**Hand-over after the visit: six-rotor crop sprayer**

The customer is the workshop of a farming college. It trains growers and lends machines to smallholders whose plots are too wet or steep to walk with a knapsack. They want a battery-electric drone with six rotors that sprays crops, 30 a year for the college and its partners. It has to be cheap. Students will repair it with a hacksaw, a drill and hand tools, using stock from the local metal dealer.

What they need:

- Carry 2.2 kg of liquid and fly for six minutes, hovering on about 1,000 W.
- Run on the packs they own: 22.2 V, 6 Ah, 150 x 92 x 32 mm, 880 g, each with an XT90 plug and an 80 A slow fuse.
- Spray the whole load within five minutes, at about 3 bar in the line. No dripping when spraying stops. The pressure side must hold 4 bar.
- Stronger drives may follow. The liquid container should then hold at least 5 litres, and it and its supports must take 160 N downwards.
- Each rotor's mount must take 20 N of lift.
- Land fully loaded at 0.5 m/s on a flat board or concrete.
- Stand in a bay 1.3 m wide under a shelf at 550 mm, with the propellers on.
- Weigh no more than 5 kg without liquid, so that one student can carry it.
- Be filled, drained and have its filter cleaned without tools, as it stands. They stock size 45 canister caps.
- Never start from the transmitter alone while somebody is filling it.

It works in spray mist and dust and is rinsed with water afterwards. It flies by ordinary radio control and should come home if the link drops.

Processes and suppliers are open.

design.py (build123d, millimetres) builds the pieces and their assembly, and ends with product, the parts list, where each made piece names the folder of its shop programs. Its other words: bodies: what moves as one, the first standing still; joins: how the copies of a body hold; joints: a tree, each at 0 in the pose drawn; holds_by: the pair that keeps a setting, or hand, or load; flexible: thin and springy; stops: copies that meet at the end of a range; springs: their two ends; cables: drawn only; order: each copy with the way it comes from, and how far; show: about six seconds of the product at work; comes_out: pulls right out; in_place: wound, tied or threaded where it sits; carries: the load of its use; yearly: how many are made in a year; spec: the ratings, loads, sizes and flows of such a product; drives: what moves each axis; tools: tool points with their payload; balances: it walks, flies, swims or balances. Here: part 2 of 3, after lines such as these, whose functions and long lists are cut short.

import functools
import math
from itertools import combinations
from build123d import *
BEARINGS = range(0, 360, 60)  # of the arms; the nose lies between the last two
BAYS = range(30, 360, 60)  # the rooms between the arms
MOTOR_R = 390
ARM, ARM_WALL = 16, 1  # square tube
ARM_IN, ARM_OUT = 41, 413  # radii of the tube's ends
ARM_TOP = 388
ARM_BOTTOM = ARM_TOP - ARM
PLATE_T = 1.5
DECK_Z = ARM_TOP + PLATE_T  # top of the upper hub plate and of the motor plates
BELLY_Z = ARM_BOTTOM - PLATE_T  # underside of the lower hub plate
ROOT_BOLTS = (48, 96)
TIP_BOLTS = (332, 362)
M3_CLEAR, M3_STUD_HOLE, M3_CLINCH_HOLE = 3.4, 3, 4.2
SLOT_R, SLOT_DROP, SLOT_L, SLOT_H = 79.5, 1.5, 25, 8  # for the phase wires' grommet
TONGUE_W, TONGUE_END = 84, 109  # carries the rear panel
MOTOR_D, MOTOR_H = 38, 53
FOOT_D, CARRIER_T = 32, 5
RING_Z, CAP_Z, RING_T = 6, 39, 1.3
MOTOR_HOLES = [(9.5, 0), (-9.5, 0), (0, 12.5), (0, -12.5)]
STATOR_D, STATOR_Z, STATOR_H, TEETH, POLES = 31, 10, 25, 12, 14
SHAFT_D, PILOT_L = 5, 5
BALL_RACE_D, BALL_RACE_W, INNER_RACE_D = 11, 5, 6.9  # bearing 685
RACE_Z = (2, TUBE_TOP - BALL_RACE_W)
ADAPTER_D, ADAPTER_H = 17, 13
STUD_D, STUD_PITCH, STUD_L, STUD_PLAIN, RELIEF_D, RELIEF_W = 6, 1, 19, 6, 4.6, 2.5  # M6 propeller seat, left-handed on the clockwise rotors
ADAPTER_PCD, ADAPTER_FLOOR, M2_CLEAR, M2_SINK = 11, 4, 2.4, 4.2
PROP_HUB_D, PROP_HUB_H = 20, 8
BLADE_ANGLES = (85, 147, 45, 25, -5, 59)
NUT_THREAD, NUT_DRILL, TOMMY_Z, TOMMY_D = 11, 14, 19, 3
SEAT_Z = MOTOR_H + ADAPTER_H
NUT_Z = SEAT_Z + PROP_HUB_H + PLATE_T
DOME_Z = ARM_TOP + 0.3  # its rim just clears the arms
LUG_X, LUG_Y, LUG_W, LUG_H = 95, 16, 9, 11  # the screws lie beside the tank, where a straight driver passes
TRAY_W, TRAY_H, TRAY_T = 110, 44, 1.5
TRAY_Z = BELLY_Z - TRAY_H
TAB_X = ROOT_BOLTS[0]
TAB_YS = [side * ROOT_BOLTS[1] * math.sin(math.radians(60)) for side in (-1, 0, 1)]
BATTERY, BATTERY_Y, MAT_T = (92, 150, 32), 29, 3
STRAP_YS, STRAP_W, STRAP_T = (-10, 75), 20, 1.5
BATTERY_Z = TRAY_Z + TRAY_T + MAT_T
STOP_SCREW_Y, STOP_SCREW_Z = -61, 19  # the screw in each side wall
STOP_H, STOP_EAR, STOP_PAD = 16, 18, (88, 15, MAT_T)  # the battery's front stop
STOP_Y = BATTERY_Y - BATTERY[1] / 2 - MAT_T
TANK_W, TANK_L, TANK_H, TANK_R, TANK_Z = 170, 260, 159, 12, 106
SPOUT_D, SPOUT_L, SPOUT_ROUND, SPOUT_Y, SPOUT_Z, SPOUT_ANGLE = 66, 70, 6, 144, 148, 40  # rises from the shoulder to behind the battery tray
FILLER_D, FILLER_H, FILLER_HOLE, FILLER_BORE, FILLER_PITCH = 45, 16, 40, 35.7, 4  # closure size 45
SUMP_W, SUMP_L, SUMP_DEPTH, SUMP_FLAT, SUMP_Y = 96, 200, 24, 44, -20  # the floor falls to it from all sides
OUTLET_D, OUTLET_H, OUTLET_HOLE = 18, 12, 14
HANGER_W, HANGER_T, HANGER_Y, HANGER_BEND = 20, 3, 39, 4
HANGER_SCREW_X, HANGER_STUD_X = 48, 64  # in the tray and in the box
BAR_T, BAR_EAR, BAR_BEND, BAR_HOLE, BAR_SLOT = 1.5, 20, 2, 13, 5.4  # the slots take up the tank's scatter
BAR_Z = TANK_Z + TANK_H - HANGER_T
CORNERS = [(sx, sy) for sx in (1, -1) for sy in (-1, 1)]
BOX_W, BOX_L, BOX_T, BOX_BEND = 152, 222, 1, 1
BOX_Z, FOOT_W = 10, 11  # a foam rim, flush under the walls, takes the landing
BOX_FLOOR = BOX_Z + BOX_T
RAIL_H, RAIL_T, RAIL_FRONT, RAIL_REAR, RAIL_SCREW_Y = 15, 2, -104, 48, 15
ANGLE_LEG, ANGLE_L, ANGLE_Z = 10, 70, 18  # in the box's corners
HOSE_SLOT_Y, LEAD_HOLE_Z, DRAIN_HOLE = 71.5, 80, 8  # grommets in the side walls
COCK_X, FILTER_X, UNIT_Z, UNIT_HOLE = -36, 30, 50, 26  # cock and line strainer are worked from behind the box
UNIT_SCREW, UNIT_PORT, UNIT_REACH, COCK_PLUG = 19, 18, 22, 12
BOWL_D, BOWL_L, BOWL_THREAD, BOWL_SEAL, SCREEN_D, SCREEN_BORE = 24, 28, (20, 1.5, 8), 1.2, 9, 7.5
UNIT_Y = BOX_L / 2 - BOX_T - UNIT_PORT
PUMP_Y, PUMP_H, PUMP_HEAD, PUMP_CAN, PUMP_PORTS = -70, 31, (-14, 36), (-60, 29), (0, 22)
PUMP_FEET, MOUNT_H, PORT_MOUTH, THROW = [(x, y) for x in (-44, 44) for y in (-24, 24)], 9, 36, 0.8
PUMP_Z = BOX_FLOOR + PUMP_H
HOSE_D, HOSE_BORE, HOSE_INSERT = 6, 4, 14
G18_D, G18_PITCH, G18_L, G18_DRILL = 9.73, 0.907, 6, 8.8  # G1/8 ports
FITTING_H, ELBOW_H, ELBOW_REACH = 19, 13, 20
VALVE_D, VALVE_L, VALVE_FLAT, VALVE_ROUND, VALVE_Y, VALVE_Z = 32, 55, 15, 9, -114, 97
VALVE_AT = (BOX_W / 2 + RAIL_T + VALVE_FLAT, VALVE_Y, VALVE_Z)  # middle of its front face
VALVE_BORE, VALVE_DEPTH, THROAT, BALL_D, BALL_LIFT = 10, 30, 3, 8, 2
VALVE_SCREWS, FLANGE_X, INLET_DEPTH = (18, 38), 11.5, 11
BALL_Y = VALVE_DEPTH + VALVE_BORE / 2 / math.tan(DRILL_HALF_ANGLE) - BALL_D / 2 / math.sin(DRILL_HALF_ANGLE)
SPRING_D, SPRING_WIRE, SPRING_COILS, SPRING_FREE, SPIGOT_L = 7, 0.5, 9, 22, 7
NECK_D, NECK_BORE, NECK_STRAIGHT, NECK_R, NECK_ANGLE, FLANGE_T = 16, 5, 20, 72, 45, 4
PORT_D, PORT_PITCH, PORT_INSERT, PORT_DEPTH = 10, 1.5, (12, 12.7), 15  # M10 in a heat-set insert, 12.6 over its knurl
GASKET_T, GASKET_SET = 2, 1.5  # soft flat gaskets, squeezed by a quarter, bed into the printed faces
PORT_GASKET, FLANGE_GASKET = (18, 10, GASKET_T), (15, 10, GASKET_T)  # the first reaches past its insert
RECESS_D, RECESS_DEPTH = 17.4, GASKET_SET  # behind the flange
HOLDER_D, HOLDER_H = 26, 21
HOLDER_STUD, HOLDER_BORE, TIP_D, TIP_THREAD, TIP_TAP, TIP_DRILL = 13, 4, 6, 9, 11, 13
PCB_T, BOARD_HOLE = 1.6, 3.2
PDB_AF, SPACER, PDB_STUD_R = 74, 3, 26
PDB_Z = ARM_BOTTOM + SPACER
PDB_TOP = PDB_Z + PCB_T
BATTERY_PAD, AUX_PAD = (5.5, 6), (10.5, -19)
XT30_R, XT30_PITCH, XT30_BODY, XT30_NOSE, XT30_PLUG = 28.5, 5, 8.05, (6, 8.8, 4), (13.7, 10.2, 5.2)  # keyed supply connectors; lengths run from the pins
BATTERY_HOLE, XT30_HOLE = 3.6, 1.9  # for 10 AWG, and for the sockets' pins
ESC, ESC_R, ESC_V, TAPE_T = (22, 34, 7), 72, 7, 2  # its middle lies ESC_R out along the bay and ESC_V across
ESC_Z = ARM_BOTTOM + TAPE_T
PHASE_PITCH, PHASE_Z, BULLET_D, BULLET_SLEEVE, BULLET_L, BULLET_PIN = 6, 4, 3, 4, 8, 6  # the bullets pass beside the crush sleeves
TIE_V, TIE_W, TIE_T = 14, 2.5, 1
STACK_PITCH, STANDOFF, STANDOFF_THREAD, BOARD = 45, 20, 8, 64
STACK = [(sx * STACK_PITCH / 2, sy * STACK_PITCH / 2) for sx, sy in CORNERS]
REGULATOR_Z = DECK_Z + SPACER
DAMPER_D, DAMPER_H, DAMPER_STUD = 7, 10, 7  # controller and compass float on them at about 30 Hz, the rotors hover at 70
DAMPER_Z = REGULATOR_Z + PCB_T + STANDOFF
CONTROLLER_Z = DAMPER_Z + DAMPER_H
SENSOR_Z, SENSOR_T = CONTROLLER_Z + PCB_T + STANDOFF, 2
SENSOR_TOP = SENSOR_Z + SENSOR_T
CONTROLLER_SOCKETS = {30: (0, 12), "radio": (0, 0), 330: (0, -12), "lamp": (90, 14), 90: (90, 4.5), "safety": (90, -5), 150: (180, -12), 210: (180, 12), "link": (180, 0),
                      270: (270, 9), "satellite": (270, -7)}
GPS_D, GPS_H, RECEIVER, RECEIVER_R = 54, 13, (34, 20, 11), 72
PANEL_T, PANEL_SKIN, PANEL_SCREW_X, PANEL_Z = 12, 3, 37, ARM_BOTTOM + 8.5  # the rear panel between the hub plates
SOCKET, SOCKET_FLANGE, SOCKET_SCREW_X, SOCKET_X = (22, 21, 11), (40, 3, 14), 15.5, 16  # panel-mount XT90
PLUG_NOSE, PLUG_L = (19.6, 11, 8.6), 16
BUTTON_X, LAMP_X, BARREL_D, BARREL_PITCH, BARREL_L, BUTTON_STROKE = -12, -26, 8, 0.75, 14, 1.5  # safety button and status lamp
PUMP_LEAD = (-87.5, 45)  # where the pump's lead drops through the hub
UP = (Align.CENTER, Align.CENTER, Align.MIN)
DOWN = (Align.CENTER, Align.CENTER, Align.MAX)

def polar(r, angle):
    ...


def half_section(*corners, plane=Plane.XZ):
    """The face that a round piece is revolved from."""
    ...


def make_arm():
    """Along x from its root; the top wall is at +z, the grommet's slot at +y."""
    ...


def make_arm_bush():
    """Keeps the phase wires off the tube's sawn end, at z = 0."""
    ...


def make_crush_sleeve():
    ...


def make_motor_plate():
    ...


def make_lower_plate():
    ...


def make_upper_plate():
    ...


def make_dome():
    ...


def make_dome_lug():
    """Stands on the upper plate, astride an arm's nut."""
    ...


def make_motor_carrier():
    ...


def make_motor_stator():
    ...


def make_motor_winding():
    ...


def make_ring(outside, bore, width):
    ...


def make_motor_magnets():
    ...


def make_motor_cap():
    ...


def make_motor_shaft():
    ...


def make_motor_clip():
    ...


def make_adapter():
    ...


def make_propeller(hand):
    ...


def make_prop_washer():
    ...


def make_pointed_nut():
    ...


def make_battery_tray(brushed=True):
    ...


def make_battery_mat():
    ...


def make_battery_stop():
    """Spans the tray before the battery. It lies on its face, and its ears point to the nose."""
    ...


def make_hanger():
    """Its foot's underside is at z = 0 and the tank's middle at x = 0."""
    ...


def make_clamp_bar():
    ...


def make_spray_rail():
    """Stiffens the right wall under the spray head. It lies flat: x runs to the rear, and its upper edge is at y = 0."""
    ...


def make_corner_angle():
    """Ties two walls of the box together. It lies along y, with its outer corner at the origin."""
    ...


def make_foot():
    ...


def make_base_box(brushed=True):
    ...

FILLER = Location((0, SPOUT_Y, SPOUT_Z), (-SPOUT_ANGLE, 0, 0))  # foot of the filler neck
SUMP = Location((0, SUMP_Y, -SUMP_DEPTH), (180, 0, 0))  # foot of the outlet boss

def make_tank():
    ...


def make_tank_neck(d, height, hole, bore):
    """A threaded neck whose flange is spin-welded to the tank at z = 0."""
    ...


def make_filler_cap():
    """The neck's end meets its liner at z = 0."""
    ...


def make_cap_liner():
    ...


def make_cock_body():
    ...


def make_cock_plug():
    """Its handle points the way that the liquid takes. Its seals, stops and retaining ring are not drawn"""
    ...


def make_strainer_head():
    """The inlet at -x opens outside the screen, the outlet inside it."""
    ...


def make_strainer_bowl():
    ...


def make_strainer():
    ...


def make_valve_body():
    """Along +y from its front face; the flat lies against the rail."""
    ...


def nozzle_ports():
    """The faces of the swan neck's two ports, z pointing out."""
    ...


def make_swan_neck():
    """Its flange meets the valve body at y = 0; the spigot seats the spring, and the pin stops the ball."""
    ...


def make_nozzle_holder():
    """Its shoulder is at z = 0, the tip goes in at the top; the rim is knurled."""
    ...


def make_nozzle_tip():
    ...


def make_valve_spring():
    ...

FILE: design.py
# ================================================================ pump (bought complete; axis along x, ports toward +y)
def make_pump_housing():
    (x0, x1), mid = PUMP_HEAD, sum(PUMP_PORTS) / 2
    with BuildPart() as housing:
        with BuildSketch(Plane.YZ.offset(x0)):
            RectangleRounded(40, 40, 6)
        extrude(amount=x1 - x0)
        with Locations((0, 0, MOUNT_H / 2 + 1.5 - PUMP_H)):
            Box(102, 62, 3, align=DOWN)
        with Locations((mid, 0, -18)):
            Box(x1 - x0 - 6, 26, PUMP_H - MOUNT_H / 2 - 18, align=DOWN)
        with Locations(*[(x, y, -PUMP_H) for x, y in PUMP_FEET]):
            Cylinder(3.5, MOUNT_H, align=UP, mode=Mode.SUBTRACT)
        with Locations(*[Location((x, PORT_MOUTH, 0), (-90, 0, 0)) for x in PUMP_PORTS]):
            Cylinder(6.5, PORT_MOUTH - 19, align=DOWN)
            Cylinder(HOSE_D / 2, HOSE_INSERT, align=DOWN, mode=Mode.SUBTRACT)
            Cylinder(HOSE_BORE / 2, PORT_MOUTH - 15, align=DOWN, mode=Mode.SUBTRACT)
        with Locations((mid, 16, 0)):
            Box(28, 4, 20, mode=Mode.SUBTRACT)  # valve chamber
        with Locations((mid, 0, 0)):
            Box(30, 26, 26, mode=Mode.SUBTRACT)  # crank room
        with Locations(Location((x0, 0, 0), (0, 90, 0))):
            Cylinder(1.55, 44, align=UP, mode=Mode.SUBTRACT)
    return housing.part


def make_pump_motor():
    x0, d = PUMP_CAN
    length = PUMP_HEAD[0] - x0
    with BuildPart() as can:
        revolve(half_section((x0 - 3, 0), (x0 - 3, 5), (x0, 5), (x0, d / 2), (x0 + length, d / 2), (x0 + length, 1.55), (x0 + length - 3, 1.55), (x0 + length - 3, d / 2 - 1),
                             (x0 + length - 8, d / 2 - 1), (x0 + length - 8, 10), (x0 + 12, 10), (x0 + 12, d / 2 - 1), (x0 + 2, d / 2 - 1), (x0 + 2, 1.55), (x0 - 2, 1.55), (x0 - 2, 0), plane=Plane.XY), Axis.X)
    return can.part


def make_pump_rotor():
    x0, x1 = PUMP_CAN[0], PUMP_HEAD[0]
    with BuildPart() as rotor:
        revolve(half_section((x0 - 1.8, 0), (x0 - 1.8, 1.5), (x0 + 2.2, 1.5), (x0 + 2.2, 3.5), (x0 + 12, 3.5), (x0 + 12, 9.5), (x1 - 8, 9.5), (x1 - 8, 3), (x1 - 3.2, 3),
                             (x1 - 3.2, 1.5), (x1 + 43.5, 1.5), (x1 + 43.5, 0), plane=Plane.XY), Axis.X)
        with Locations(Location((sum(PUMP_PORTS) / 2, 0, THROW), (0, 90, 0))):
            Cylinder(5, 8)  # eccentric
    return rotor.part


def make_pump_mount():
    with BuildPart() as mount:
        revolve(half_section((1.6, 0), (5.5, 0), (5.5, 3), (3.5, 3), (3.5, MOUNT_H - 3), (5.5, MOUNT_H - 3), (5.5, MOUNT_H), (1.6, MOUNT_H)), Axis.Z)
    return mount.part


def make_push_in_fitting():
    with BuildPart() as fitting:
        with BuildSketch():
            RegularPolygon(6, 6, major_radius=False)
        extrude(amount=5)
        Cylinder(5.5, FITTING_H - 2.5, align=UP)
        Cylinder(4.5, FITTING_H, align=UP)
        Cylinder(G18_D / 2, G18_L, align=DOWN)
        with Locations((0, 0, FITTING_H)):
            CounterBoreHole(HOSE_BORE / 2, HOSE_D / 2, HOSE_INSERT)
    return fitting.part


def make_push_in_elbow():
    with BuildPart() as elbow:
        with BuildSketch():
            RegularPolygon(6, 6, major_radius=False)
        extrude(amount=5)
        Cylinder(5.8, ELBOW_H + 6, align=UP)
        Cylinder(G18_D / 2, G18_L, align=DOWN)
        with Locations(Location((ELBOW_REACH, 0, ELBOW_H), (0, 90, 0))):
            Cylinder(5.4, ELBOW_REACH, align=DOWN)
            Cylinder(HOSE_D / 2, HOSE_INSERT, align=DOWN, mode=Mode.SUBTRACT)
            Cylinder(HOSE_BORE / 2, ELBOW_REACH, align=DOWN, mode=Mode.SUBTRACT)
        with Locations((0, 0, ELBOW_H + 2.5)):
            Cylinder(HOSE_BORE / 2 + 0.3, 30, align=DOWN, mode=Mode.SUBTRACT)
    return elbow.part


def make_hose(corners, radius=0):
    with BuildPart() as hose:
        with BuildLine() as way:
            FilletPolyline(*corners, radius=radius) if radius else Line(*corners)
        with BuildSketch(Plane(corners[0], z_dir=Vector(corners[1]) - Vector(corners[0]))):
            Circle(HOSE_D / 2)
            Circle(HOSE_BORE / 2, mode=Mode.SUBTRACT)
        sweep(path=way.line)
    return hose.part


OUTLET_Z = TANK_Z - SUMP_DEPTH - OUTLET_H
ELBOW_Z = OUTLET_Z - ELBOW_H
PORT_END, UNIT_END = PUMP_Y + PORT_MOUTH - HOSE_INSERT, UNIT_REACH - HOSE_INSERT
# tank to cock, cock to drain, cock to strainer, strainer to pump
TANK_WAY = [(0, SUMP_Y + ELBOW_REACH - HOSE_INSERT, ELBOW_Z), (0, 14, ELBOW_Z), (COCK_X, 52, UNIT_Z), (COCK_X, UNIT_Y - UNIT_END, UNIT_Z)]
DRAIN_WAY = [(COCK_X - UNIT_END, UNIT_Y, UNIT_Z), (-TANK_W / 2 - 10, UNIT_Y, UNIT_Z)]
LINK_WAY = [(COCK_X + UNIT_END, UNIT_Y, UNIT_Z), (FILTER_X - UNIT_END, UNIT_Y, UNIT_Z)]
SUCTION_WAY = [(FILTER_X + UNIT_END, UNIT_Y, UNIT_Z), (68, UNIT_Y, UNIT_Z), (68, 55, UNIT_Z), (0, -5, PUMP_Z), (0, PORT_END, PUMP_Z)]
DELIVERY_WAY = [(PUMP_PORTS[1], PORT_END, PUMP_Z), (PUMP_PORTS[1], -20, PUMP_Z), (18, 102, 90), (58, 102, VALVE_Z), (84.5, 56, VALVE_Z), (VALVE_AT[0], -22, VALVE_Z),
                (VALVE_AT[0], VALVE_AT[1] + VALVE_L + FITTING_H - HOSE_INSERT, VALVE_Z)]


# ================================================================ electrics
def make_distribution_board():
    with BuildPart() as board:
        with BuildSketch():
            RegularPolygon(PDB_AF / 2, 6, major_radius=False, rotation=BAYS[0])
        extrude(amount=PCB_T)
        with PolarLocations(PDB_STUD_R, 3):
            Hole(BOARD_HOLE / 2)
        with Locations(*[(side * BATTERY_PAD[0], BATTERY_PAD[1]) for side in (-1, 1)]):
            Hole(BATTERY_HOLE / 2)
        with PolarLocations(XT30_R, 6, BAYS[0]):
            with Locations((0, -XT30_PITCH / 2), (0, XT30_PITCH / 2)):
                Hole(XT30_HOLE / 2)
    return board.part


def stack_board():
    with BuildSketch() as outline:
        RectangleRounded(BOARD, BOARD, 5)
        with Locations(*STACK):
            Circle(BOARD_HOLE / 2, mode=Mode.SUBTRACT)
    return outline.sketch


def make_regulator_board():
    with BuildPart() as board:
        extrude(stack_board(), PCB_T)
    return board.part


def make_flight_controller():
    with BuildPart() as board:
        extrude(stack_board(), PCB_T)
    return board.part


def make_sensor_deck():
    with BuildPart() as deck:
        with BuildSketch():
            RectangleRounded(STACK_PITCH + 11, STACK_PITCH + 11, 5.5)
        extrude(amount=SENSOR_T)
        with Locations(*STACK):
            Hole(M3_CLEAR / 2)
    return deck.part


def make_socket_holder():
    """Stands between the hub plates, with its face at y = 0. It carries the battery socket, the safety button and the status lamp."""
    z = PANEL_Z - ARM_BOTTOM
    with BuildPart() as panel:
        with BuildSketch():
            with Locations((0, -PANEL_T / 2)):
                RectangleRounded(TONGUE_W, PANEL_T, 4)
            with Locations(((BUTTON_X + LAMP_X) / 2, -PANEL_T)):
                RectangleRounded(2 * (BUTTON_X - LAMP_X), 2 * (PANEL_T - PANEL_SKIN), 1, mode=Mode.SUBTRACT)  # room for two nuts
        extrude(amount=ARM - 0.2)
        with BuildSketch(Plane.XZ):
            with Locations((SOCKET_X, z)):
                Rectangle(SOCKET[0] + 0.6, SOCKET[2] + 0.6)
                with Locations((-SOCKET_SCREW_X, 0), (SOCKET_SCREW_X, 0)):
                    Circle(1.15)
            with Locations((BUTTON_X, z), (LAMP_X, z)):
                Circle(BARREL_D / 2 + 0.2)
        extrude(amount=PANEL_T, mode=Mode.SUBTRACT)
        with Locations(*[(side * PANEL_SCREW_X, -PANEL_T / 2) for side in (-1, 1)]):
            Cylinder(1.15, 10, align=UP, mode=Mode.SUBTRACT)
    return panel.part


def make_battery_socket():
    """Its flange lies on the panel at y = 0."""
    mouth = SOCKET_FLANGE[1]
    with BuildPart() as socket:
        with Locations((0, mouth - SOCKET[1] / 2, 0)):
            Box(*SOCKET)
        with BuildSketch(Plane.XZ):
            RectangleRounded(SOCKET_FLANGE[0], SOCKET_FLANGE[2], 3)
            with Locations((-SOCKET_SCREW_X, 0), (SOCKET_SCREW_X, 0)):
                Circle(BOARD_HOLE / 2, mode=Mode.SUBTRACT)
        extrude(amount=-mouth)
        with Locations((0, mouth, 0)):
            add(plug_nose(), mode=Mode.SUBTRACT)
    return socket.part


def plug_nose(grip=0):
    with BuildPart() as nose:
        Box(PLUG_NOSE[0] + grip, PLUG_NOSE[1], PLUG_NOSE[2] + grip, align=(Align.CENTER, Align.MAX, Align.CENTER))
        chamfer(nose.edges().filter_by(Axis.Y).group_by(Axis.X)[-1], 2)  # keys the poles
    return nose.part


def make_battery_plug():
    with BuildPart() as plug:
        with Locations((0, PLUG_L / 2, 0)):
            Box(SOCKET[0], PLUG_L, SOCKET[2])
        chamfer(plug.edges().filter_by(Axis.Y), 1.5)
        add(plug_nose(0.04))
    return plug.part


def supply_nose(grip=0):
    with BuildPart() as nose:
        with Locations((XT30_BODY + XT30_NOSE[0] / 2, 0, XT30_PLUG[2] / 2)):
            Box(XT30_NOSE[0], XT30_NOSE[1] + grip, XT30_NOSE[2] + grip)
        chamfer(nose.edges().filter_by(Axis.X).group_by(Axis.Y)[-1], 1.2)  # keys the poles
    return nose.part


def make_supply_socket():
    """Lies on the board at z = 0, its two pins on x = 0. Its two locating pins are not drawn"""
    with BuildPart() as socket:
        with Locations(((XT30_BODY - 1.5) / 2, 0, 0)):
            Box(XT30_BODY + 1.5, *XT30_PLUG[1:], align=UP)
        add(supply_nose(0.04))
        with Locations((0, -XT30_PITCH / 2), (0, XT30_PITCH / 2)):
            Cylinder(XT30_HOLE / 2 - 0.1, PCB_T + 0.6, align=DOWN)
    return socket.part


def make_supply_plug():
    with BuildPart() as plug:
        with Locations((XT30_BODY + XT30_PLUG[0] / 2, 0, 0)):
            Box(*XT30_PLUG, align=UP)
        add(supply_nose(), mode=Mode.SUBTRACT)
    return plug.part


def panel_barrel():
    """Bezel and threaded barrel of a part that sits in the panel, whose face is at z = 0."""
    with BuildPart() as barrel:
        Cylinder(BARREL_D / 2 + 1.5, 2, align=UP)
        chamfer(barrel.edges().filter_by(GeomType.CIRCLE).sort_by(Axis.Z)[-1], 0.6)
        Cylinder(BARREL_D / 2, BARREL_L, align=DOWN)
    return barrel.part


def make_button_body():
    with BuildPart() as body:
        add(panel_barrel())
        with Locations((0, 0, 2)):
            Hole(3, 4 + BUTTON_STROKE)
    return body.part


def make_button():
    with BuildPart() as button:
        with Locations((0, 0, -2)):
            Cylinder(2.95, 5 + BUTTON_STROKE, align=UP)
        fillet(button.edges().filter_by(GeomType.CIRCLE).sort_by(Axis.Z)[-1], 0.6)
    return button.part


def make_status_lamp():
    with BuildPart() as lamp:
        add(panel_barrel())
        with Locations((0, 0, 2)):
            Sphere(3.5)
    return lamp.part


def make_panel_nut():
    with BuildPart() as nut:
        with BuildSketch():
            RegularPolygon(5, 6, major_radius=False)
        extrude(amount=2)
        Hole(BARREL_D / 2)
    return nut.part


def make_block(length, width, height, edge):
    with BuildPart() as block:
        Box(length, width, height, align=UP)
        fillet(block.edges() if 2 * edge < height else block.edges().filter_by(Axis.Z), edge)
    return block.part


def make_speed_controller():
    with BuildPart() as controller:
        add(make_block(*ESC, 1))
        with Locations(*[Location((k * PHASE_PITCH, -ESC[1] / 2, PHASE_Z), (90, 0, 0)) for k in (-1, 0, 1)]):
            Hole(BULLET_D / 2, BULLET_PIN)
    return controller.part


def make_bullet():
    with BuildPart() as bullet:
        revolve(half_section((0, -BULLET_PIN), (BULLET_D / 2, -BULLET_PIN), (BULLET_D / 2, 0), (BULLET_SLEEVE / 2, 0), (BULLET_SLEEVE / 2, BULLET_L - 2),
                             (1.3, BULLET_L), (0, BULLET_L)), Axis.Z)
    return bullet.part


def make_band(width, height, corner, breadth, thickness, head):
    """A strap or tie about y, drawn tight round a bundle that stands on z = 0; its buckle lies on top."""
    with BuildPart() as band:
        with BuildSketch(Plane.XZ):
            with Locations((0, height / 2)):
                RectangleRounded(width + 2 * thickness, height + 2 * thickness, corner + thickness)
                RectangleRounded(width, height, corner, mode=Mode.SUBTRACT)
        extrude(amount=breadth / 2, both=True)
        with Locations((width / 5, 0, height)):
            Box(*head, align=UP)
    return band.part


def make_grommet(length, height, wall):
    """For a slot or hole of that size in a wall from z = 0 down."""
    with BuildPart() as grommet:
        for z, depth, more, mode in ((0, 1.5, 3, Mode.ADD), (-wall, wall, 0, Mode.ADD), (-wall - 1.5, 1.5, 3, Mode.ADD), (-wall - 1.5, wall + 3, -2, Mode.SUBTRACT)):
            with BuildSketch(Plane.XY.offset(z)):
                SlotOverall(length + more, height + more) if length > height else Circle((height + more) / 2)
            extrude(amount=depth, mode=mode)
    return grommet.part


def make_satellite_receiver():
    with BuildPart() as puck:
        Cylinder(GPS_D / 2, GPS_H, align=UP)
        fillet(puck.edges().filter_by(GeomType.CIRCLE).sort_by(Axis.Z)[-1], 5)
    return puck.part


def make_radio_receiver():
    with BuildPart() as receiver:
        add(make_block(*RECEIVER, 1))
        with Locations(*[Location((RECEIVER[0] / 2 - 10, side * 4, RECEIVER[2] - 1), (-side * 45, 0, 0)) for side in (-1, 1)]):
            Cylinder(0.8, 31, align=UP)  # aerials, square to each other
    return receiver.part


# ================================================================ standard parts
def make_button_screw(length):  # ISO 7380 M3
    with BuildPart() as screw:
        with BuildSketch(Plane.XZ):
            with BuildLine():
                Polyline((1.3, 1.65), (0, 1.65), (0, -length), (1.15, -length), (1.5, 0.35 - length), (1.5, 0), (2.85, 0), (2.85, 0.25))
                RadiusArc((2.85, 0.25), (1.3, 1.65), -2.6)
            make_face()
        revolve(axis=Axis.Z)
        with BuildSketch(Plane.XY.offset(1.65)):
            RegularPolygon(1, 6, major_radius=False)
        extrude(amount=-1.1, mode=Mode.SUBTRACT)
    return screw.part


def make_cap_screw(d, length, head, key):  # ISO 4762
    with BuildPart() as screw:
        revolve(half_section((0, -length), (0.38 * d, -length), (d / 2, 0.12 * d - length), (d / 2, 0), (head / 2, 0), (head / 2, 0.9 * d), (head / 2 - 0.1 * d, d), (0, d)), Axis.Z)
        with BuildSketch(Plane.XY.offset(d)):
            RegularPolygon(key / 2, 6, major_radius=False)
        extrude(amount=-0.55 * d, mode=Mode.SUBTRACT)
    return screw.part


def make_tapping_screw():  # 2.9 x 9.5
    with BuildPart() as screw:
        revolve(half_section((0, -9.5), (1.45, -7.5), (1.45, 0), (2.8, 0), (2.8, 1.1), (1.6, 2.4), (0, 2.4)), Axis.Z)
        with Locations((0, 0, 2.4)):
            Box(3, 0.6, 2.4, mode=Mode.SUBTRACT)
            Box(0.6, 3, 2.4, mode=Mode.SUBTRACT)
    return screw.part


def make_locknut():  # ISO 10511 M3
    with BuildPart() as nut:
        with BuildSketch():
            RegularPolygon(2.75, 6, major_radius=False)
        extrude(amount=2.4)
        with Locations((0, 0, 2.4)):
            Cone(2.6, 2.2, 1.6, align=UP)
        Hole(1.5)
    return nut.part


def make_plain_nut():  # DIN 934 M3
    with BuildPart() as nut:
        with BuildSketch():
            RegularPolygon(2.75, 6, major_radius=False)
        extrude(amount=2.4)
        Hole(1.5)
    return nut.part


def make_clinch_nut():
    with BuildPart() as nut:
        revolve(half_section((1.5, -0.9), (2.1, -0.9), (2.1, 0), (3.15, 0), (3.15, 1.5), (1.5, 1.5)), Axis.Z)
    return nut.part


def make_insert(d, length):
    with BuildPart() as insert:
        Cylinder(d / 2 + 0.5, length, align=DOWN)
        Hole(d / 2)
    return insert.part


def make_stud(length):
    with BuildPart() as stud:
        Cylinder(1.5, length, align=UP)
        chamfer(stud.edges().filter_by(GeomType.CIRCLE).sort_by(Axis.Z)[-1], 0.35)
    return stud.part


def make_standoff():
    """Socket down, stud up."""
    with BuildPart() as standoff:
        with BuildSketch():
            RegularPolygon(2.75, 6, major_radius=False)
        extrude(amount=STANDOFF)
        add(make_stud(STANDOFF + STANDOFF_THREAD))
        Cylinder(1.5, STANDOFF_THREAD, align=UP, mode=Mode.SUBTRACT)
    return standoff.part


def make_pillar():
    with BuildPart() as pillar:
        with BuildSketch():
            RegularPolygon(2.75, 6, major_radius=False)
        extrude(amount=STANDOFF)
        with Locations((0, 0, 0), (0, 0, STANDOFF - STANDOFF_THREAD)):
            Cylinder(1.5, STANDOFF_THREAD, align=UP, mode=Mode.SUBTRACT)
    return pillar.part


def make_damper():
    """A waisted gel bobbin with a stud bonded to each end."""
    r = DAMPER_D / 2
    end = [(0, -DAMPER_STUD), (1.15, -DAMPER_STUD), (1.5, 0.35 - DAMPER_STUD), (1.5, 0), (r, 0), (r, 1.5), (r - 1, 3.5)]
    with BuildPart() as damper:
        revolve(half_section(*end, *[(x, DAMPER_H - z) for x, z in end[::-1]]), Axis.Z)
    return damper.part


def make_ball():
    with BuildPart() as ball:
        Sphere(BALL_D / 2)
    return ball.part


# ================================================================ places
FLIP = Rot(180, 0, 0)
ARMS = [Rot(0, 0, a) for a in BEARINGS]
MOTORS = [arm * Pos(MOTOR_R, 0, DECK_Z) for arm in ARMS]
ROTORS = [Pos(*polar(MOTOR_R, a), DECK_Z) * Rot(0, 0, turn) for a, turn in zip(BEARINGS, BLADE_ANGLES)]
ESCS = [Rot(0, 0, a) * Pos(ESC_R, ESC_V, ESC_Z) for a in BAYS]
HANGERS = [Pos(0, sy * HANGER_Y, TANK_Z) * Rot(0, 0, 90 - 90 * sx) for sx, sy in CORNERS]
TRAY_STUDS = [(side * TAB_X, y) for side in (1, -1) for y in TAB_YS]
HUB_STUDS = [polar(ROOT_BOLTS[0] if a % 180 else ROOT_BOLTS[1], a) for a in BEARINGS]
DOME_SCREWS = [(sx * LUG_X, sy * LUG_Y) for sx, sy in CORNERS]
SUPPLIES = [Rot(0, 0, a) * Pos(XT30_R, 0, PDB_TOP) for a in BAYS]
STOP_SCREWS = [Location((side * TRAY_W / 2, STOP_SCREW_Y, TRAY_Z + STOP_SCREW_Z), (0, side * 90, 0)) for side in (1, -1)]
STOP = Location((0, STOP_Y, TRAY_Z + STOP_SCREW_Z), (90, 0, 0))
PDB_STUDS = [polar(PDB_STUD_R, a) for a in (0, 120, 240)]
BOX_CORNERS = [Pos(sx * BOX_W / 2, sy * BOX_L / 2) * Rot(0, 0, turn) for (sx, sy), turn in zip([(1, 1), (-1, 1), (-1, -1), (1, -1)], (180, 270, 0, 90))]
RIGHT_WALL, LEFT_WALL = Plane.YZ.offset(BOX_W / 2).location, Plane.YZ.offset(BOX_T - BOX_W / 2).location  # their right faces
COCK, FILTER = [Location((x, BOX_L / 2 - BOX_T, UNIT_Z), (-90, 0, 0)) for x in (COCK_X, FILTER_X)]
VALVE = Pos(*VALVE_AT)
NOZZLES = [VALVE * port for port in nozzle_ports()]
PUMP = Pos(0, PUMP_Y, PUMP_Z)
MOUNTS = [Pos(x, PUMP_Y + y, BOX_FLOOR) for x, y in PUMP_FEET]
SOCKET_AT = Pos(SOCKET_X, TONGUE_END, PANEL_Z)
BUTTON, LAMP = [Location((x, TONGUE_END, PANEL_Z), (-90, 0, 0)) for x in (BUTTON_X, LAMP_X)]
FILLER_TOP = Pos(0, 0, TANK_Z) * FILLER * Pos(0, 0, FILLER_H)
BAR_SCREW_Z = BAR_Z + BAR_HOLE - TANK_Z
LEAD_TIE_Z = 300

if __name__ == "__main__":
    arm, sleeve, motor_plate, slot_grommet = make_arm(), make_crush_sleeve(), make_motor_plate(), make_grommet(SLOT_L, SLOT_H, ARM_WALL)
    carrier, stator, winding, magnets = make_motor_carrier(), make_motor_stator(), make_motor_winding(), make_motor_magnets()
    cap, shaft, clip, arm_bush = make_motor_cap(), make_motor_shaft(), make_motor_clip(), make_arm_bush()
    flux_ring = make_ring(MOTOR_D, MOTOR_D - 2 * RING_T, CAP_Z - RING_Z)
    outer_race, inner_race = make_ring(BALL_RACE_D, INNER_RACE_D + 0.1, BALL_RACE_W), make_ring(INNER_RACE_D, SHAFT_D, BALL_RACE_W)
    adapter, washer, pointed_nut = make_adapter(), make_prop_washer(), make_pointed_nut()
    left_propeller, right_propeller = make_propeller(1), make_propeller(-1)
    bolt, locknut, plain_nut, clinch_nut = make_button_screw(25), make_locknut(), make_plain_nut(), make_clinch_nut()
    screw_8, screw_10, screw_16 = [make_button_screw(length) for length in (8, 10, 16)]
    motor_screw, adapter_screw, flange_screw = make_cap_screw(3, 6, 5.5, 2.5), make_cap_screw(2, 8, 3.8, 1.5), make_cap_screw(3, 12, 5.5, 2.5)
    tapping_screw, stud_10, stud_12, stud_25 = make_tapping_screw(), make_stud(10), make_stud(12), make_stud(25)
    board_spacer, pillar, damper, standoff = make_ring(6, 3.2, SPACER), make_pillar(), make_damper(), make_standoff()
    supply_socket, supply_plug, panel_nut = make_supply_socket(), make_supply_plug(), make_panel_nut()
    esc, esc_tape, bullet = make_speed_controller(), make_block(ESC[0] - 2, ESC[1] - 2, TAPE_T, 2), make_bullet()
    esc_tie = make_band(ESC[0], PLATE_T + TAPE_T + ESC[2], 0.2, TIE_W, TIE_T, (5, 4.7, 3.6))
    strap = make_band(BATTERY[0], TRAY_T + MAT_T + BATTERY[2], 0.4, STRAP_W, STRAP_T, (8, STRAP_W + 5, 4))
    hanger, clamp_bar, lug, insert = make_hanger(), make_clamp_bar(), make_dome_lug(), make_insert(3, 4)
    corner_angle, pump_mount, flat_washer = make_corner_angle(), make_pump_mount(), make_ring(7, 3.2, 0.5)
    nozzle_holder, nozzle_tip, port_gasket = make_nozzle_holder(), make_nozzle_tip(), make_ring(*PORT_GASKET)
    port_insert = make_ring(PORT_INSERT[0], PORT_D, PORT_INSERT[1])
    assembly = Compound(children=[
        Pos(0, 0, BELLY_Z) * make_lower_plate(),  # Lower plate-1
        Pos(0, 0, ARM_TOP) * make_upper_plate(),  # Upper plate-1
        *[a * Pos(ARM_IN, 0, ARM_TOP - ARM / 2) * arm for a in ARMS],  # Arm
        *[a * Pos(r, 0, ARM_BOTTOM + ARM_WALL) * sleeve for a in ARMS for r in ROOT_BOLTS + TIP_BOLTS],  # Crush sleeve
        *[a * Pos(SLOT_R, ARM / 2, ARM_TOP - ARM / 2 - SLOT_DROP) * Rot(-90, 0, 0) * slot_grommet for a in ARMS],  # Arm grommet
        *[a * Pos(ARM_OUT, 0, ARM_TOP - ARM / 2) * Rot(0, 90, 0) * arm_bush for a in ARMS],  # Arm bush
        *[m * Pos(0, 0, -PLATE_T) * motor_plate for m in MOTORS],  # Motor plate
        *[a * Pos(r, 0, DECK_Z) * bolt for a in ARMS for r in TIP_BOLTS],  # Frame bolt
        *[Pos(x, y, BELLY_Z) * stud_25 for x, y in HUB_STUDS],  # Arm stud
        *[Pos(x, y, BELLY_Z - TRAY_T) * stud_25 for x, y in TRAY_STUDS],  # Arm stud
        *[a * Pos(r, 0, ARM_BOTTOM) * FLIP * locknut for a in ARMS for r in TIP_BOLTS],  # Frame nut
        *[Pos(x, y, DECK_Z) * locknut for x, y in HUB_STUDS + TRAY_STUDS],  # Frame nut
        *[m * carrier for m in MOTORS],  # Motor carrier
        *[m * Pos(0, 0, STATOR_Z) * stator for m in MOTORS],  # Motor stator
        *[m * Pos(0, 0, STATOR_Z) * winding for m in MOTORS],  # Motor winding
        *[m * Pos(0, 0, z) * outer_race for m in MOTORS for z in RACE_Z],  # Motor bearing outer ring
        *[r * Pos(0, 0, z) * inner_race for r in ROTORS for z in RACE_Z],  # Motor bearing inner ring
        *[r * shaft for r in ROTORS],  # Motor shaft
        *[r * Pos(0, 0, RACE_Z[0]) * clip for r in ROTORS],  # Motor clip
        *[r * Pos(0, 0, CAP_Z) * cap for r in ROTORS],  # Motor bell cap
        *[r * Pos(0, 0, RING_Z) * flux_ring for r in ROTORS],  # Motor flux ring
        *[r * Pos(0, 0, STATOR_Z) * magnets for r in ROTORS],  # Motor magnets
        *[m * Pos(x, y, -PLATE_T - (0 if y else ARM_WALL)) * FLIP * motor_screw for m in MOTORS for x, y in MOTOR_HOLES],  # Motor screw
        *[r * Pos(0, 0, MOTOR_H) * adapter for r in ROTORS[0::2]],  # Right-hand adapter
        *[r * Pos(0, 0, MOTOR_H) * adapter for r in ROTORS[1::2]],  # Left-hand adapter
        *[r * Pos(*polar(ADAPTER_PCD / 2, a), MOTOR_H + ADAPTER_FLOOR) * adapter_screw for r in ROTORS for a in (0, 120, 240)],  # Adapter screw
        *[r * Pos(0, 0, SEAT_Z) * left_propeller for r in ROTORS[0::2]],  # Anticlockwise propeller
        *[r * Pos(0, 0, SEAT_Z) * right_propeller for r in ROTORS[1::2]],  # Clockwise propeller
        *[r * Pos(0, 0, SEAT_Z + PROP_HUB_H) * washer for r in ROTORS],  # Propeller washer
        *[r * Pos(0, 0, NUT_Z) * pointed_nut for r in ROTORS[0:4:2]],  # Black right-hand nut
        *[r * Pos(0, 0, NUT_Z) * pointed_nut for r in ROTORS[1:4:2]],  # Black left-hand nut
        ROTORS[4] * Pos(0, 0, NUT_Z) * pointed_nut,  # Silver right-hand nut-1
        ROTORS[5] * Pos(0, 0, NUT_Z) * pointed_nut,  # Silver left-hand nut-1
        *[Pos(x, y, BELLY_Z) * stud_12 for x, y in PDB_STUDS],  # Board stud
        *[Pos(x, y, ARM_TOP) * stud_12 for x, y in STACK],  # Board stud
        *[Pos(x, y, ARM_BOTTOM) * board_spacer for x, y in PDB_STUDS],  # Board spacer
        Pos(0, 0, PDB_Z) * make_distribution_board(),  # Distribution board-1
        *[Pos(x, y, PDB_Z + PCB_T) * locknut for x, y in PDB_STUDS],  # Board nut
        *[e * Pos(0, 0, -TAPE_T) * esc_tape for e in ESCS],  # Controller tape
        *[e * esc for e in ESCS],  # Speed controller
        *[e * Pos(k * PHASE_PITCH, -ESC[1] / 2, PHASE_Z) * Rot(90, 0, 0) * bullet for e in ESCS for k in (-1, 0, 1)],  # Bullet connector
        *[s * supply_socket for s in SUPPLIES],  # Supply socket
        *[s * supply_plug for s in SUPPLIES],  # Supply plug
        *[e * Pos(0, TIE_V - ESC_V, -TAPE_T - PLATE_T) * esc_tie for e in ESCS],  # Controller tie
        Pos(0, TONGUE_END, ARM_BOTTOM) * make_socket_holder(),  # Socket holder-1
        *[Pos(side * PANEL_SCREW_X, TONGUE_END - PANEL_T / 2, BELLY_Z) * FLIP * tapping_screw for side in (-1, 1)],  # Holder screw
        SOCKET_AT * make_battery_socket(),  # Battery socket-1
        *[SOCKET_AT * Pos(side * SOCKET_SCREW_X, SOCKET_FLANGE[1], 0) * Rot(-90, 0, 0) * tapping_screw for side in (-1, 1)],  # Socket screw
        SOCKET_AT * Pos(0, SOCKET_FLANGE[1], 0) * make_battery_plug(),  # Battery plug-1
        BUTTON * make_button_body(),  # Safety switch-1
        BUTTON * make_button(),  # Safety button-1
        LAMP * make_status_lamp(),  # Status lamp-1
        *[place * Pos(0, 0, -PANEL_SKIN) * FLIP * panel_nut for place in (BUTTON, LAMP)],  # Panel nut
        *[Pos(x, y, DECK_Z) * board_spacer for x, y in STACK],  # Board spacer
        Pos(0, 0, REGULATOR_Z) * make_regulator_board(),  # Regulator board-1
        *[Pos(x, y, REGULATOR_Z + PCB_T) * pillar for x, y in STACK],  # Pillar
        *[Pos(x, y, DAMPER_Z) * damper for x, y in STACK],  # Damper
        *[Pos(x, y, CONTROLLER_Z + PCB_T) * standoff for x, y in STACK],  # Standoff
        Pos(0, 0, CONTROLLER_Z) * make_flight_controller(),  # Flight controller-1
        Pos(0, 0, SENSOR_Z) * make_sensor_deck(),  # Sensor deck-1
        *[Pos(x, y, SENSOR_TOP) * plain_nut for x, y in STACK],  # Deck nut
        Pos(0, 0, SENSOR_TOP) * make_block(34, 34, TAPE_T, 2),  # Satellite tape-1
        Pos(0, 0, SENSOR_TOP + TAPE_T) * make_satellite_receiver(),  # Satellite receiver-1
        Pos(RECEIVER_R, 0, DECK_Z) * Rot(0, 0, 90) * esc_tape,  # Radio tape-1
        Pos(RECEIVER_R, 0, DECK_Z + TAPE_T) * make_radio_receiver(),  # Radio receiver-1
        Pos(*PUMP_LEAD, DECK_Z) * make_grommet(6, 6, PLATE_T),  # Lead grommet-1

        Pos(0, 0, DOME_Z) * make_dome(),  # Dome-1
        *[Rot(0, 0, a) * Pos(LUG_X, 0, DECK_Z) * lug for a in (0, 180)],  # Dome lug
        *[Pos(x, y, DECK_Z) * FLIP * insert for x, y in DOME_SCREWS],  # Lug insert
        *[Pos(x, y, ARM_TOP) * FLIP * motor_screw for x, y in DOME_SCREWS],  # Dome screw
        Pos(0, 0, TRAY_Z) * make_battery_tray(),  # Battery tray-1
        STOP * make_battery_stop(),  # Battery stop-1
        STOP * FLIP * make_block(*STOP_PAD, 2),  # Stop pad-1
        *[s * Pos(0, 0, -2 * TRAY_T) * FLIP * clinch_nut for s in STOP_SCREWS],  # Clinch nut
        *[s * screw_8 for s in STOP_SCREWS],  # Stop screw
        *[Pos(sx * HANGER_SCREW_X, sy * HANGER_Y, TRAY_Z + TRAY_T) * screw_8 for sx, sy in CORNERS],  # Hanger screw
        Pos(0, BATTERY_Y, TRAY_Z + TRAY_T) * make_battery_mat(),  # Battery mat-1
        Pos(0, BATTERY_Y, BATTERY_Z) * make_block(*BATTERY, 2),  # Battery-1
        *[Pos(0, y, BATTERY_Z + BATTERY[2]) * FLIP * strap for y in STRAP_YS],  # Battery strap
        *[h * hanger for h in HANGERS],  # Hanger
        *[Pos(sx * HANGER_SCREW_X, sy * HANGER_Y, TRAY_Z - HANGER_T) * FLIP * clinch_nut for sx, sy in CORNERS],  # Clinch nut
        Pos(HANGER_T - TANK_W / 2, HANGER_Y, LEAD_TIE_Z) * Rot(0, -90, 0) * Rot(0, 0, 90) * make_band(HANGER_W, HANGER_T + 4.1, 0.2, TIE_W, TIE_T, (5, 4.7, 3.6)),  # Lead tie-1
        *[Pos(0, side * HANGER_Y, BAR_Z) * clamp_bar for side in (-1, 1)],  # Clamp bar
        *[h * Pos(TANK_W / 2, 0, BAR_SCREW_Z) * Rot(0, 90, 0) * screw_10 for h in HANGERS],  # Bar screw
        *[h * Pos(TANK_W / 2 - HANGER_T - BAR_T, 0, BAR_SCREW_Z) * Rot(0, -90, 0) * locknut for h in HANGERS],  # Bar nut
        Pos(0, 0, TANK_Z) * make_tank(),  # Tank-1
        Pos(0, 0, TANK_Z) * FILLER * make_tank_neck(FILLER_D, FILLER_H, FILLER_HOLE, FILLER_BORE),  # Filler neck-1
        Pos(0, 0, TANK_Z) * SUMP * make_tank_neck(OUTLET_D, OUTLET_H, OUTLET_HOLE, G18_D),  # Outlet neck-1
        FILLER_TOP * make_filler_cap(),  # Filler cap-1
        FILLER_TOP * make_cap_liner(),  # Cap liner-1
        Pos(0, SUMP_Y, OUTLET_Z) * Rot(0, 0, 90) * FLIP * make_push_in_elbow(),  # Outlet elbow-1
        *[h * Pos(HANGER_STUD_X, 0, HANGER_T) * FLIP * stud_10 for h in HANGERS],  # Hanger stud
        *[h * Pos(HANGER_STUD_X, 0, -BOX_T) * FLIP * flat_washer for h in HANGERS],  # Hanger washer
        *[h * Pos(HANGER_STUD_X, 0, -BOX_T - 0.5) * FLIP * locknut for h in HANGERS],  # Hanger nut
        Pos(0, 0, BOX_Z) * make_base_box(),  # Base box-1
        *[c * Pos(BOX_T, BOX_T, BOX_Z + ANGLE_Z + ANGLE_L / 2) * Rot(-90, 0, 0) * corner_angle for c in BOX_CORNERS],  # Corner angle
        make_foot(),  # Foot-1
        RIGHT_WALL * Pos(0, TANK_Z) * make_spray_rail(),  # Spray rail-1
        RIGHT_WALL * Pos(RAIL_SCREW_Y, VALVE_Z, RAIL_T) * screw_8,  # Rail screw-1
        RIGHT_WALL * Pos(RAIL_SCREW_Y, VALVE_Z, -BOX_T) * FLIP * locknut,  # Rail nut-1
        RIGHT_WALL * Pos(HOSE_SLOT_Y, VALVE_Z) * make_grommet(SLOT_L, SLOT_H, BOX_T),  # Hose grommet-1
        LEFT_WALL * Pos(UNIT_Y, UNIT_Z) * make_grommet(DRAIN_HOLE, DRAIN_HOLE, BOX_T),  # Drain grommet-1
        LEFT_WALL * Pos(PUMP_LEAD[1], LEAD_HOLE_Z) * make_grommet(6, 6, BOX_T),  # Box grommet-1
        COCK * make_cock_body(),  # Cock body-1
        COCK * make_cock_plug(),  # Cock handle-1
        FILTER * make_strainer_head(),  # Strainer head-1
        FILTER * make_strainer_bowl(),  # Strainer bowl-1
        FILTER * make_strainer(),  # Strainer-1
        FILTER * Pos(0, 0, -0.3) * make_ring(BOWL_D, BOWL_THREAD[0], BOWL_SEAL + 0.3),  # Bowl seal-1
        *[unit * Pos(0, side * UNIT_SCREW, BOX_T) * tapping_screw for unit in (COCK, FILTER) for side in (-1, 1)],  # Wall screw
        PUMP * make_pump_housing(),  # Pump head-1
        PUMP * make_pump_motor(),  # Pump motor-1
        PUMP * make_pump_rotor(),  # Pump rotor-1
        *[m * pump_mount for m in MOUNTS],  # Pump mount
        *[m * Pos(0, 0, -BOX_T) * FLIP * screw_16 for m in MOUNTS],  # Pump screw
        *[m * Pos(0, 0, MOUNT_H) * flat_washer for m in MOUNTS],  # Pump washer
        *[m * Pos(0, 0, MOUNT_H + 0.5) * locknut for m in MOUNTS],  # Pump nut
        make_hose(TANK_WAY, 20),  # Tank hose-1
        make_hose(DRAIN_WAY),  # Drain hose-1
        make_hose(LINK_WAY),  # Link hose-1
        make_hose(SUCTION_WAY, 15),  # Suction hose-1
        make_hose(DELIVERY_WAY, 20),  # Delivery hose-1
        VALVE * make_valve_body(),  # Valve body-1
        *[VALVE * Pos(-VALVE_FLAT - RAIL_T - BOX_T, y, 0) * Rot(0, -90, 0) * screw_8 for y in VALVE_SCREWS],  # Valve screw
        VALVE * Pos(0, VALVE_L, 0) * Rot(-90, 0, 0) * make_push_in_fitting(),  # Inlet fitting-1
        VALVE * Pos(0, BALL_Y, 0) * make_ball(),  # Valve ball-1
        VALVE * Pos(0, SPIGOT_L, 0) * Rot(-90, 0, 0) * make_valve_spring(),  # Valve spring-1
        VALVE * make_swan_neck(),  # Swan neck-1
        VALVE * Pos(0, RECESS_DEPTH, 0) * Rot(90, 0, 0) * make_ring(*FLANGE_GASKET),  # Flange seal-1
        *[VALVE * Pos(side * FLANGE_X, -FLANGE_T, 0) * Rot(90, 0, 0) * flange_screw for side in (-1, 1)],  # Flange screw
        *[n * FLIP * port_insert for n in NOZZLES],  # Port insert
        *[n * Pos(0, 0, GASKET_SET - GASKET_T) * port_gasket for n in NOZZLES],  # Nozzle seal
        *[n * Pos(0, 0, GASKET_SET) * nozzle_holder for n in NOZZLES],  # Nozzle holder
        *[n * Pos(0, 0, GASKET_SET + HOLDER_H) * nozzle_tip for n in NOZZLES],  # Nozzle tip
    ])


# ================================================================ product
def copies(name, count, first=1):
    return [f"{name}-{k}" for k in range(first, first + count)]


def share(k, *names):
    """The copies that belong to arm k (0 to 5); a name is given alone or with its count on each arm."""
    counted = [n if isinstance(n, tuple) else (n, 1) for n in names]
    return [c for name, count in counted for c in copies(name, count, k * count + 1)]


def propeller_of(k):
    return f"{'Clockwise' if k % 2 else 'Anticlockwise'} propeller-{k // 2 + 1}"


def adapter_of(k):
    return f"{HANDS[k % 2].title()}-hand adapter-{k // 2 + 1}"


def nut_of(k):
    return f"Black {HANDS[k % 2]}-hand nut-{k // 2 + 1}" if k < 4 else f"Silver {HANDS[k % 2]}-hand nut-1"


def at(place, *point):
    return tuple((place * Pos(*point)).position)


def lead(d, finish, *corners):
    """A cable in straight runs, each corner rounded to a little over three diameters."""
    points = [Vector(c) for c in corners]
    ways = [(b - a).normalized() for a, b in zip(points, points[1:])]
    through = [(points[0], ways[0])]
    for corner, before, after in zip(points[1:], ways, ways[1:]):
        cut = 3.2 * d * math.tan(math.radians(before.get_angle(after)) / 2)
        through += [(corner - before * cut, before), (corner + after * cut, after)]
    through.append((points[-1], ways[-1]))
    return {"d": d, "finish": finish, "through": [["frame", list(p), list(way)] for p, way in through]}


def socket(board_z, where, out=0):
    """A point before the mouth of a board's edge socket."""
    facing, along = where
    return at(Rot(0, 0, facing), BOARD / 2 + out, along, board_z + PCB_T + 2.6)


def phase_lead(arm, k, y, z, finish):
    """From a bullet connector through the grommet, along the tube, out of its end and back into the motor."""
    u, bay, loop = ESC_R + k * PHASE_PITCH, math.radians(BAYS[0]), ARM_OUT + 22
    start = at(arm * Rot(0, 0, BAYS[0]), u, ESC_V - ESC[1] / 2 - BULLET_L, ESC_Z + PHASE_Z)
    run = [(u / math.cos(bay) - y * math.tan(bay), y, z), (MOTOR_R + 12, y, z), (ARM_OUT + 7, 2.7 * k, ARM_BOTTOM + 5), (loop, 2.7 * k, ARM_BOTTOM + 5),
           (loop, 2.7 * k, DECK_Z + 3), (MOTOR_R + 12, 2.7 * k, DECK_Z + 3)]
    return lead(2.2, finish, start, *[at(arm, *p) for p in run])


def signal_lead(bay):
    x, y, z = at(Rot(0, 0, bay), ESC_R - 4, TIE_V + 6, ESC_Z + ESC[2])
    before = socket(CONTROLLER_Z, CONTROLLER_SOCKETS[bay], 12)
    return lead(1.8, "white plastic", (x, y, z), (x, y, before[2]), before, socket(CONTROLLER_Z, CONTROLLER_SOCKETS[bay]))


def supply_lead(place, side, finish):
    """From the plug up through the upper plate's window and down into the speed controller; the arch leaves slack to unplug it."""
    back, z, top = XT30_BODY + XT30_PLUG[0], XT30_PLUG[2] / 2, 23
    corners = [(back, z), (back + 9, z), (back + 9, top), (back + 26, top), (back + 26, ESC_Z + ESC[2] - PDB_TOP)]
    return lead(2.6, finish, *[at(place, u, -side * XT30_PITCH / 2, w) for u, w in corners])


def panel_lead(x, riser, name, side, finish):
    """One wire of a pair, from the rear panel over a speed controller and up to the flight controller."""
    back, before = TONGUE_END - BARREL_L, socket(CONTROLLER_Z, CONTROLLER_SOCKETS[name], 12)
    corners = [(x, back, PANEL_Z), (x, back - 4, PANEL_Z), (riser, 84, OVER_ESC), (riser, 74, OVER_ESC), (riser, 74, before[2]), before, socket(CONTROLLER_Z, CONTROLLER_SOCKETS[name])]
    return lead(1.2, finish, *[(u + side, v, w) for u, v, w in corners])


def thread(male, d, pitch, start, end):
    return {"male": male, "d": d, "pitch": pitch, "from": start, "to": end}


def put(names, way, travel):
    return {"put": [names] if isinstance(names, str) else names, "from": list(way), "travel": travel}


ABOVE, BELOW, REAR, FRONT, RIGHT, LEFT = (0, 0, 1), (0, 0, -1), (0, 1, 0), (0, -1, 0), (1, 0, 0), (-1, 0, 0)
HANDS = ("right", "left")  # of the propellers' threads, which drag tightens
FILLER_WAY = (0, *polar(1, 90 - SPOUT_ANGLE))
MOTOR_FIXED = ("Motor carrier", "Motor stator", "Motor winding", ("Motor bearing outer ring", 2))
MOTOR_TURNING = (("Motor bearing inner ring", 2), "Motor shaft", "Motor clip", "Motor bell cap", "Motor flux ring", "Motor magnets")
MOTOR = "brushless outrunner motor 3125, 380 KV, 6S, 400 W, 0.27 N m continuous, shaft 5"
DIAPHRAGM_PUMP = "diaphragm pump with DC motor 12 V 10 W, 0.5 l/min at 3 bar, push-in ports 6 mm"
FILLER_CAP = "vented canister cap, size 45, with liner"
COCK_UNIT = "three-way cock, L port, panel mount, push-in ports 6 mm"
LINE_STRAINER = "line strainer 50 mesh with screw-off bowl, panel mount, push-in ports 6 mm"
SAFETY_SWITCH = "push button 8 mm, momentary, IP67, 24 V 0.1 A"
BLACK, RED, BARE = "black plastic", "#a8162c anodised", "aluminium"
PHASES = [(-1, -4.3, ARM_BOTTOM + 6.5, "black rubber"), (0, 4.1, ARM_BOTTOM + 5.2, "#8c1a1a rubber"), (1, 4.1, ARM_BOTTOM + 8.1, "black rubber")]
POLES_OF_SUPPLY = [(1, "#b01818 rubber"), (-1, "black rubber")]
OVER_ESC, FEED_GAP = ARM_TOP - 3.1, 2.8  # the battery leads lie side by side, so that their fields cancel at the compass
XH_DEPTH, VH_DEPTH = 4, 7.5  # how far a power lead's contacts reach into a JST socket of that series
SOCKET_END, PLUG_END, BATTERY_END = TONGUE_END + SOCKET_FLANGE[1] - SOCKET[1], TONGUE_END + SOCKET_FLANGE[1] + PLUG_L, BATTERY_Y + BATTERY[1] / 2
GPS_Z = SENSOR_TOP + TAPE_T + 4

product = {
    "name": "Six-rotor crop sprayer",
    "yearly": 30,
    "pieces": {
        "Lower plate": {"folder": "lower_plate", "material": "aluminium 6061-T6", "finish": BARE},
        "Upper plate": {"folder": "upper_plate", "material": "aluminium 6061-T6", "finish": BARE},
        "Arm": {"folder": "arm", "material": "aluminium 6063-T6", "finish": "black anodised"},
        "Crush sleeve": {"folder": "crush_sleeve", "material": "aluminium 6061-T6", "finish": BARE},
        "Motor plate": {"folder": "motor_plate", "material": "aluminium 6061-T6", "finish": BARE},
        **{f"{hand.title()}-hand adapter": {"folder": f"{hand}_adapter", "material": "aluminium 7075-T6", "finish": "black anodised",
                                           "threads": [thread(True, STUD_D, STUD_PITCH, [0, 0, ADAPTER_H + STUD_PLAIN + RELIEF_W], [0, 0, ADAPTER_H + STUD_L])]} for hand in HANDS},
        "Propeller washer": {"folder": "prop_washer", "material": "aluminium 6061-T6", "finish": "black anodised"},
        **{f"{colour} {hand}-hand nut": {"folder": f"{hand}_nut", "material": "aluminium 6061-T6", "finish": finish, "threads": [thread(False, STUD_D, STUD_PITCH, [0, 0, 0], [0, 0, NUT_THREAD])]}
           for colour, finish in (("Black", "black anodised"), ("Silver", BARE)) for hand in HANDS},
        "Dome": {"folder": "dome", "material": "ABS", "finish": "#1f3059 gloss paint"},
        "Dome lug": {"folder": "dome_lug", "material": "PA12", "finish": BLACK},
        "Socket holder": {"folder": "socket_holder", "material": "PA12", "finish": BLACK},
        "Sensor deck": {"folder": "sensor_deck", "material": "ABS", "finish": BLACK},
        "Distribution board": {"folder": "distribution_board", "material": "FR4", "finish": "red plastic"},
        "Regulator board": {"folder": "regulator_board", "material": "FR4", "finish": "green plastic"},
        "Flight controller": {"folder": "flight_controller", "material": "FR4", "finish": "green plastic"},
        "Battery tray": {"folder": "battery_tray", "material": "aluminium 5052-H32", "finish": "black paint"},
        "Battery mat": {"folder": "battery_mat", "material": "foam", "finish": "black rubber"},
        "Battery stop": {"folder": "battery_stop", "material": "aluminium 5052-H32", "finish": BARE},
        "Hanger": {"folder": "hanger", "material": "aluminium 5052-H32", "finish": "#8f8d80 anodised"},
        "Clamp bar": {"folder": "clamp_bar", "material": "aluminium 5052-H32", "finish": "#8f8d80 anodised"},
        "Spray rail": {"folder": "spray_rail", "material": "aluminium 5052-H32", "finish": "black anodised"},
        "Foot": {"folder": "foot", "material": "foam", "finish": "white rubber"},
        "Base box": {"folder": "base_box", "material": "aluminium 5052-H32", "finish": "white paint"},
        "Corner angle": {"folder": "corner_angle", "material": "aluminium 5052-H32", "finish": "white paint"},
        "Tank": {"folder": "tank", "material": "HDPE", "finish": "#e9e4cf plastic"},
        "Valve body": {"folder": "valve_body", "material": "acetal (POM)", "finish": BLACK},
        "Valve spring": {"folder": "valve_spring", "material": "stainless steel 304", "finish": "stainless steel"},
        "Swan neck": {"folder": "swan_neck", "material": "PA12", "finish": "black paint"},
        "Nozzle holder": {"folder": "nozzle_holder", "material": "acetal (POM)", "finish": BLACK, "threads": [thread(True, PORT_D, PORT_PITCH, [0, 0, -2.5], [0, 0, -HOLDER_STUD])]},
        "Motor carrier": {"bought": MOTOR, "material": "aluminium", "finish": RED, "grams": 15.5, "threads": [thread(False, 3, 0.5, [x, y, 0], [x, y, CARRIER_T]) for x, y in MOTOR_HOLES]},
        "Motor stator": {"bought": MOTOR, "material": "silicon steel", "finish": "steel", "grams": 46},
        "Motor winding": {"bought": MOTOR, "material": "copper", "finish": "copper", "grams": 26},
        "Motor bearing outer ring": {"bought": MOTOR, "material": "steel", "finish": "steel", "grams": 1.3},
        "Motor bearing inner ring": {"bought": MOTOR, "material": "steel", "finish": "steel", "grams": 0.6},
        "Motor shaft": {"bought": MOTOR, "material": "hardened steel", "finish": "steel", "grams": 8.8},
        "Motor clip": {"bought": MOTOR, "material": "spring steel", "finish": "blackened steel", "grams": 0.1},
        "Motor bell cap": {"bought": MOTOR, "material": "aluminium", "finish": RED, "grams": 12,
                           "threads": [thread(False, 2, 0.4, [*polar(ADAPTER_PCD / 2, a), MOTOR_H - CAP_Z], [*polar(ADAPTER_PCD / 2, a), MOTOR_H - CAP_Z - 5]) for a in (0, 120, 240)]},
        "Motor flux ring": {"bought": MOTOR, "material": "steel", "finish": "black paint", "grams": 30.5},
        "Motor magnets": {"bought": MOTOR, "material": "neodymium", "finish": "nickel", "grams": 22},
        "Anticlockwise propeller": {"bought": "propeller 14 x 5.2, anticlockwise, bore 6", "material": "carbon-filled nylon", "finish": "#3c3e42 plastic", "grams": 22},
        "Clockwise propeller": {"bought": "propeller 14 x 5.2, clockwise, bore 6", "material": "carbon-filled nylon", "finish": "#3c3e42 plastic", "grams": 22},
        "Speed controller": {"bought": "brushless speed controller 30 A, 6S, 26 V, with current telemetry, potted", "finish": BLACK, "grams": 23},
        "Bullet connector": {"bought": "bullet connector 3 mm, 25 A, sleeved", "material": "brass", "finish": BLACK, "grams": 0.6},
        "Supply socket": {"bought": "XT30PW socket, 30 A, right-angle, for a board", "material": "brass in nylon", "finish": "#d9a514 plastic", "grams": 1.3},
        "Supply plug": {"bought": "XT30 plug, 30 A", "material": "brass in nylon", "finish": "#d9a514 plastic", "grams": 0.9},
        "Controller tape": {"bought": "foam tape pad 20 x 32 x 2", "material": "foam", "finish": "grey rubber", "grams": 0.3},
        "Radio tape": {"bought": "foam tape pad 20 x 32 x 2", "material": "foam", "finish": "grey rubber", "grams": 0.3},
        "Satellite tape": {"bought": "foam tape pad 34 x 34 x 2", "material": "foam", "finish": "grey rubber", "grams": 0.5},
        "Stop pad": {"bought": "foam tape pad 88 x 15 x 3", "material": "foam", "finish": "black rubber", "grams": 0.4},
        "Controller tie": {"bought": "cable tie 2.5 x 100, nylon, 80 N", "material": "pa66", "finish": BLACK, "grams": 0.3, "flexible": True},
        "Lead tie": {"bought": "cable tie 2.5 x 100, nylon, 80 N", "material": "pa66", "finish": "white plastic", "grams": 0.3, "flexible": True},
        "Arm grommet": {"bought": "oval rubber grommet for a 25 x 8 slot, 1 mm panel", "material": "rubber", "finish": "black rubber", "grams": 0.6},
        "Arm bush": {"bought": "open ribbed insert for square tube 16 x 16 x 1", "material": "LDPE", "finish": BLACK, "grams": 0.6},
        "Hose grommet": {"bought": "oval rubber grommet for a 25 x 8 slot, 1 mm panel", "material": "rubber", "finish": "black rubber", "grams": 0.6},
        "Drain grommet": {"bought": "rubber grommet for an 8 mm hole, 8 x 6, 1 mm panel", "material": "rubber", "finish": "black rubber", "grams": 0.3},
        "Box grommet": {"bought": "rubber grommet for a 6 mm hole, 6 x 4, 1 mm panel", "material": "rubber", "finish": "black rubber", "grams": 0.2},
        "Lead grommet": {"bought": "rubber grommet for a 6 mm hole, 6 x 4, 1.5 mm panel", "material": "rubber", "finish": "black rubber", "grams": 0.2},
        "Satellite receiver": {"bought": "GPS receiver with compass, 5 V 0.3 W, 54 mm", "finish": "white plastic", "grams": 26},
        "Radio receiver": {"bought": "radio control receiver 2.4 GHz, two-way with telemetry, 5 V 0.2 W", "finish": BLACK, "grams": 10},
        "Battery": {"bought": "lithium polymer battery pack 6S, 22.2 V, 6 Ah, 25 C, hard case, with protection board, thermistor and 80 A slow fuse", "finish": "#20242c plastic", "grams": 880},
        "Battery plug": {"bought": "XT90 anti-spark plug, 90 A", "finish": BLACK, "grams": 8},
        "Battery socket": {"bought": "XT90 panel-mount socket, 90 A", "finish": BLACK, "grams": 9},
        "Safety switch": {"bought": SAFETY_SWITCH, "material": "aluminium", "finish": "black anodised", "grams": 2, "threads": [thread(True, BARREL_D, BARREL_PITCH, [0, 0, 0], [0, 0, -BARREL_L])]},
        "Safety button": {"bought": SAFETY_SWITCH, "material": "aluminium", "finish": RED, "grams": 0.5},
        "Status lamp": {"bought": "panel LED lamp 8 mm, high brightness, IP67, 5 V 0.1 W", "material": "aluminium", "finish": "#c0281e plastic", "grams": 2.5,
                        "threads": [thread(True, BARREL_D, BARREL_PITCH, [0, 0, 0], [0, 0, -BARREL_L])]},
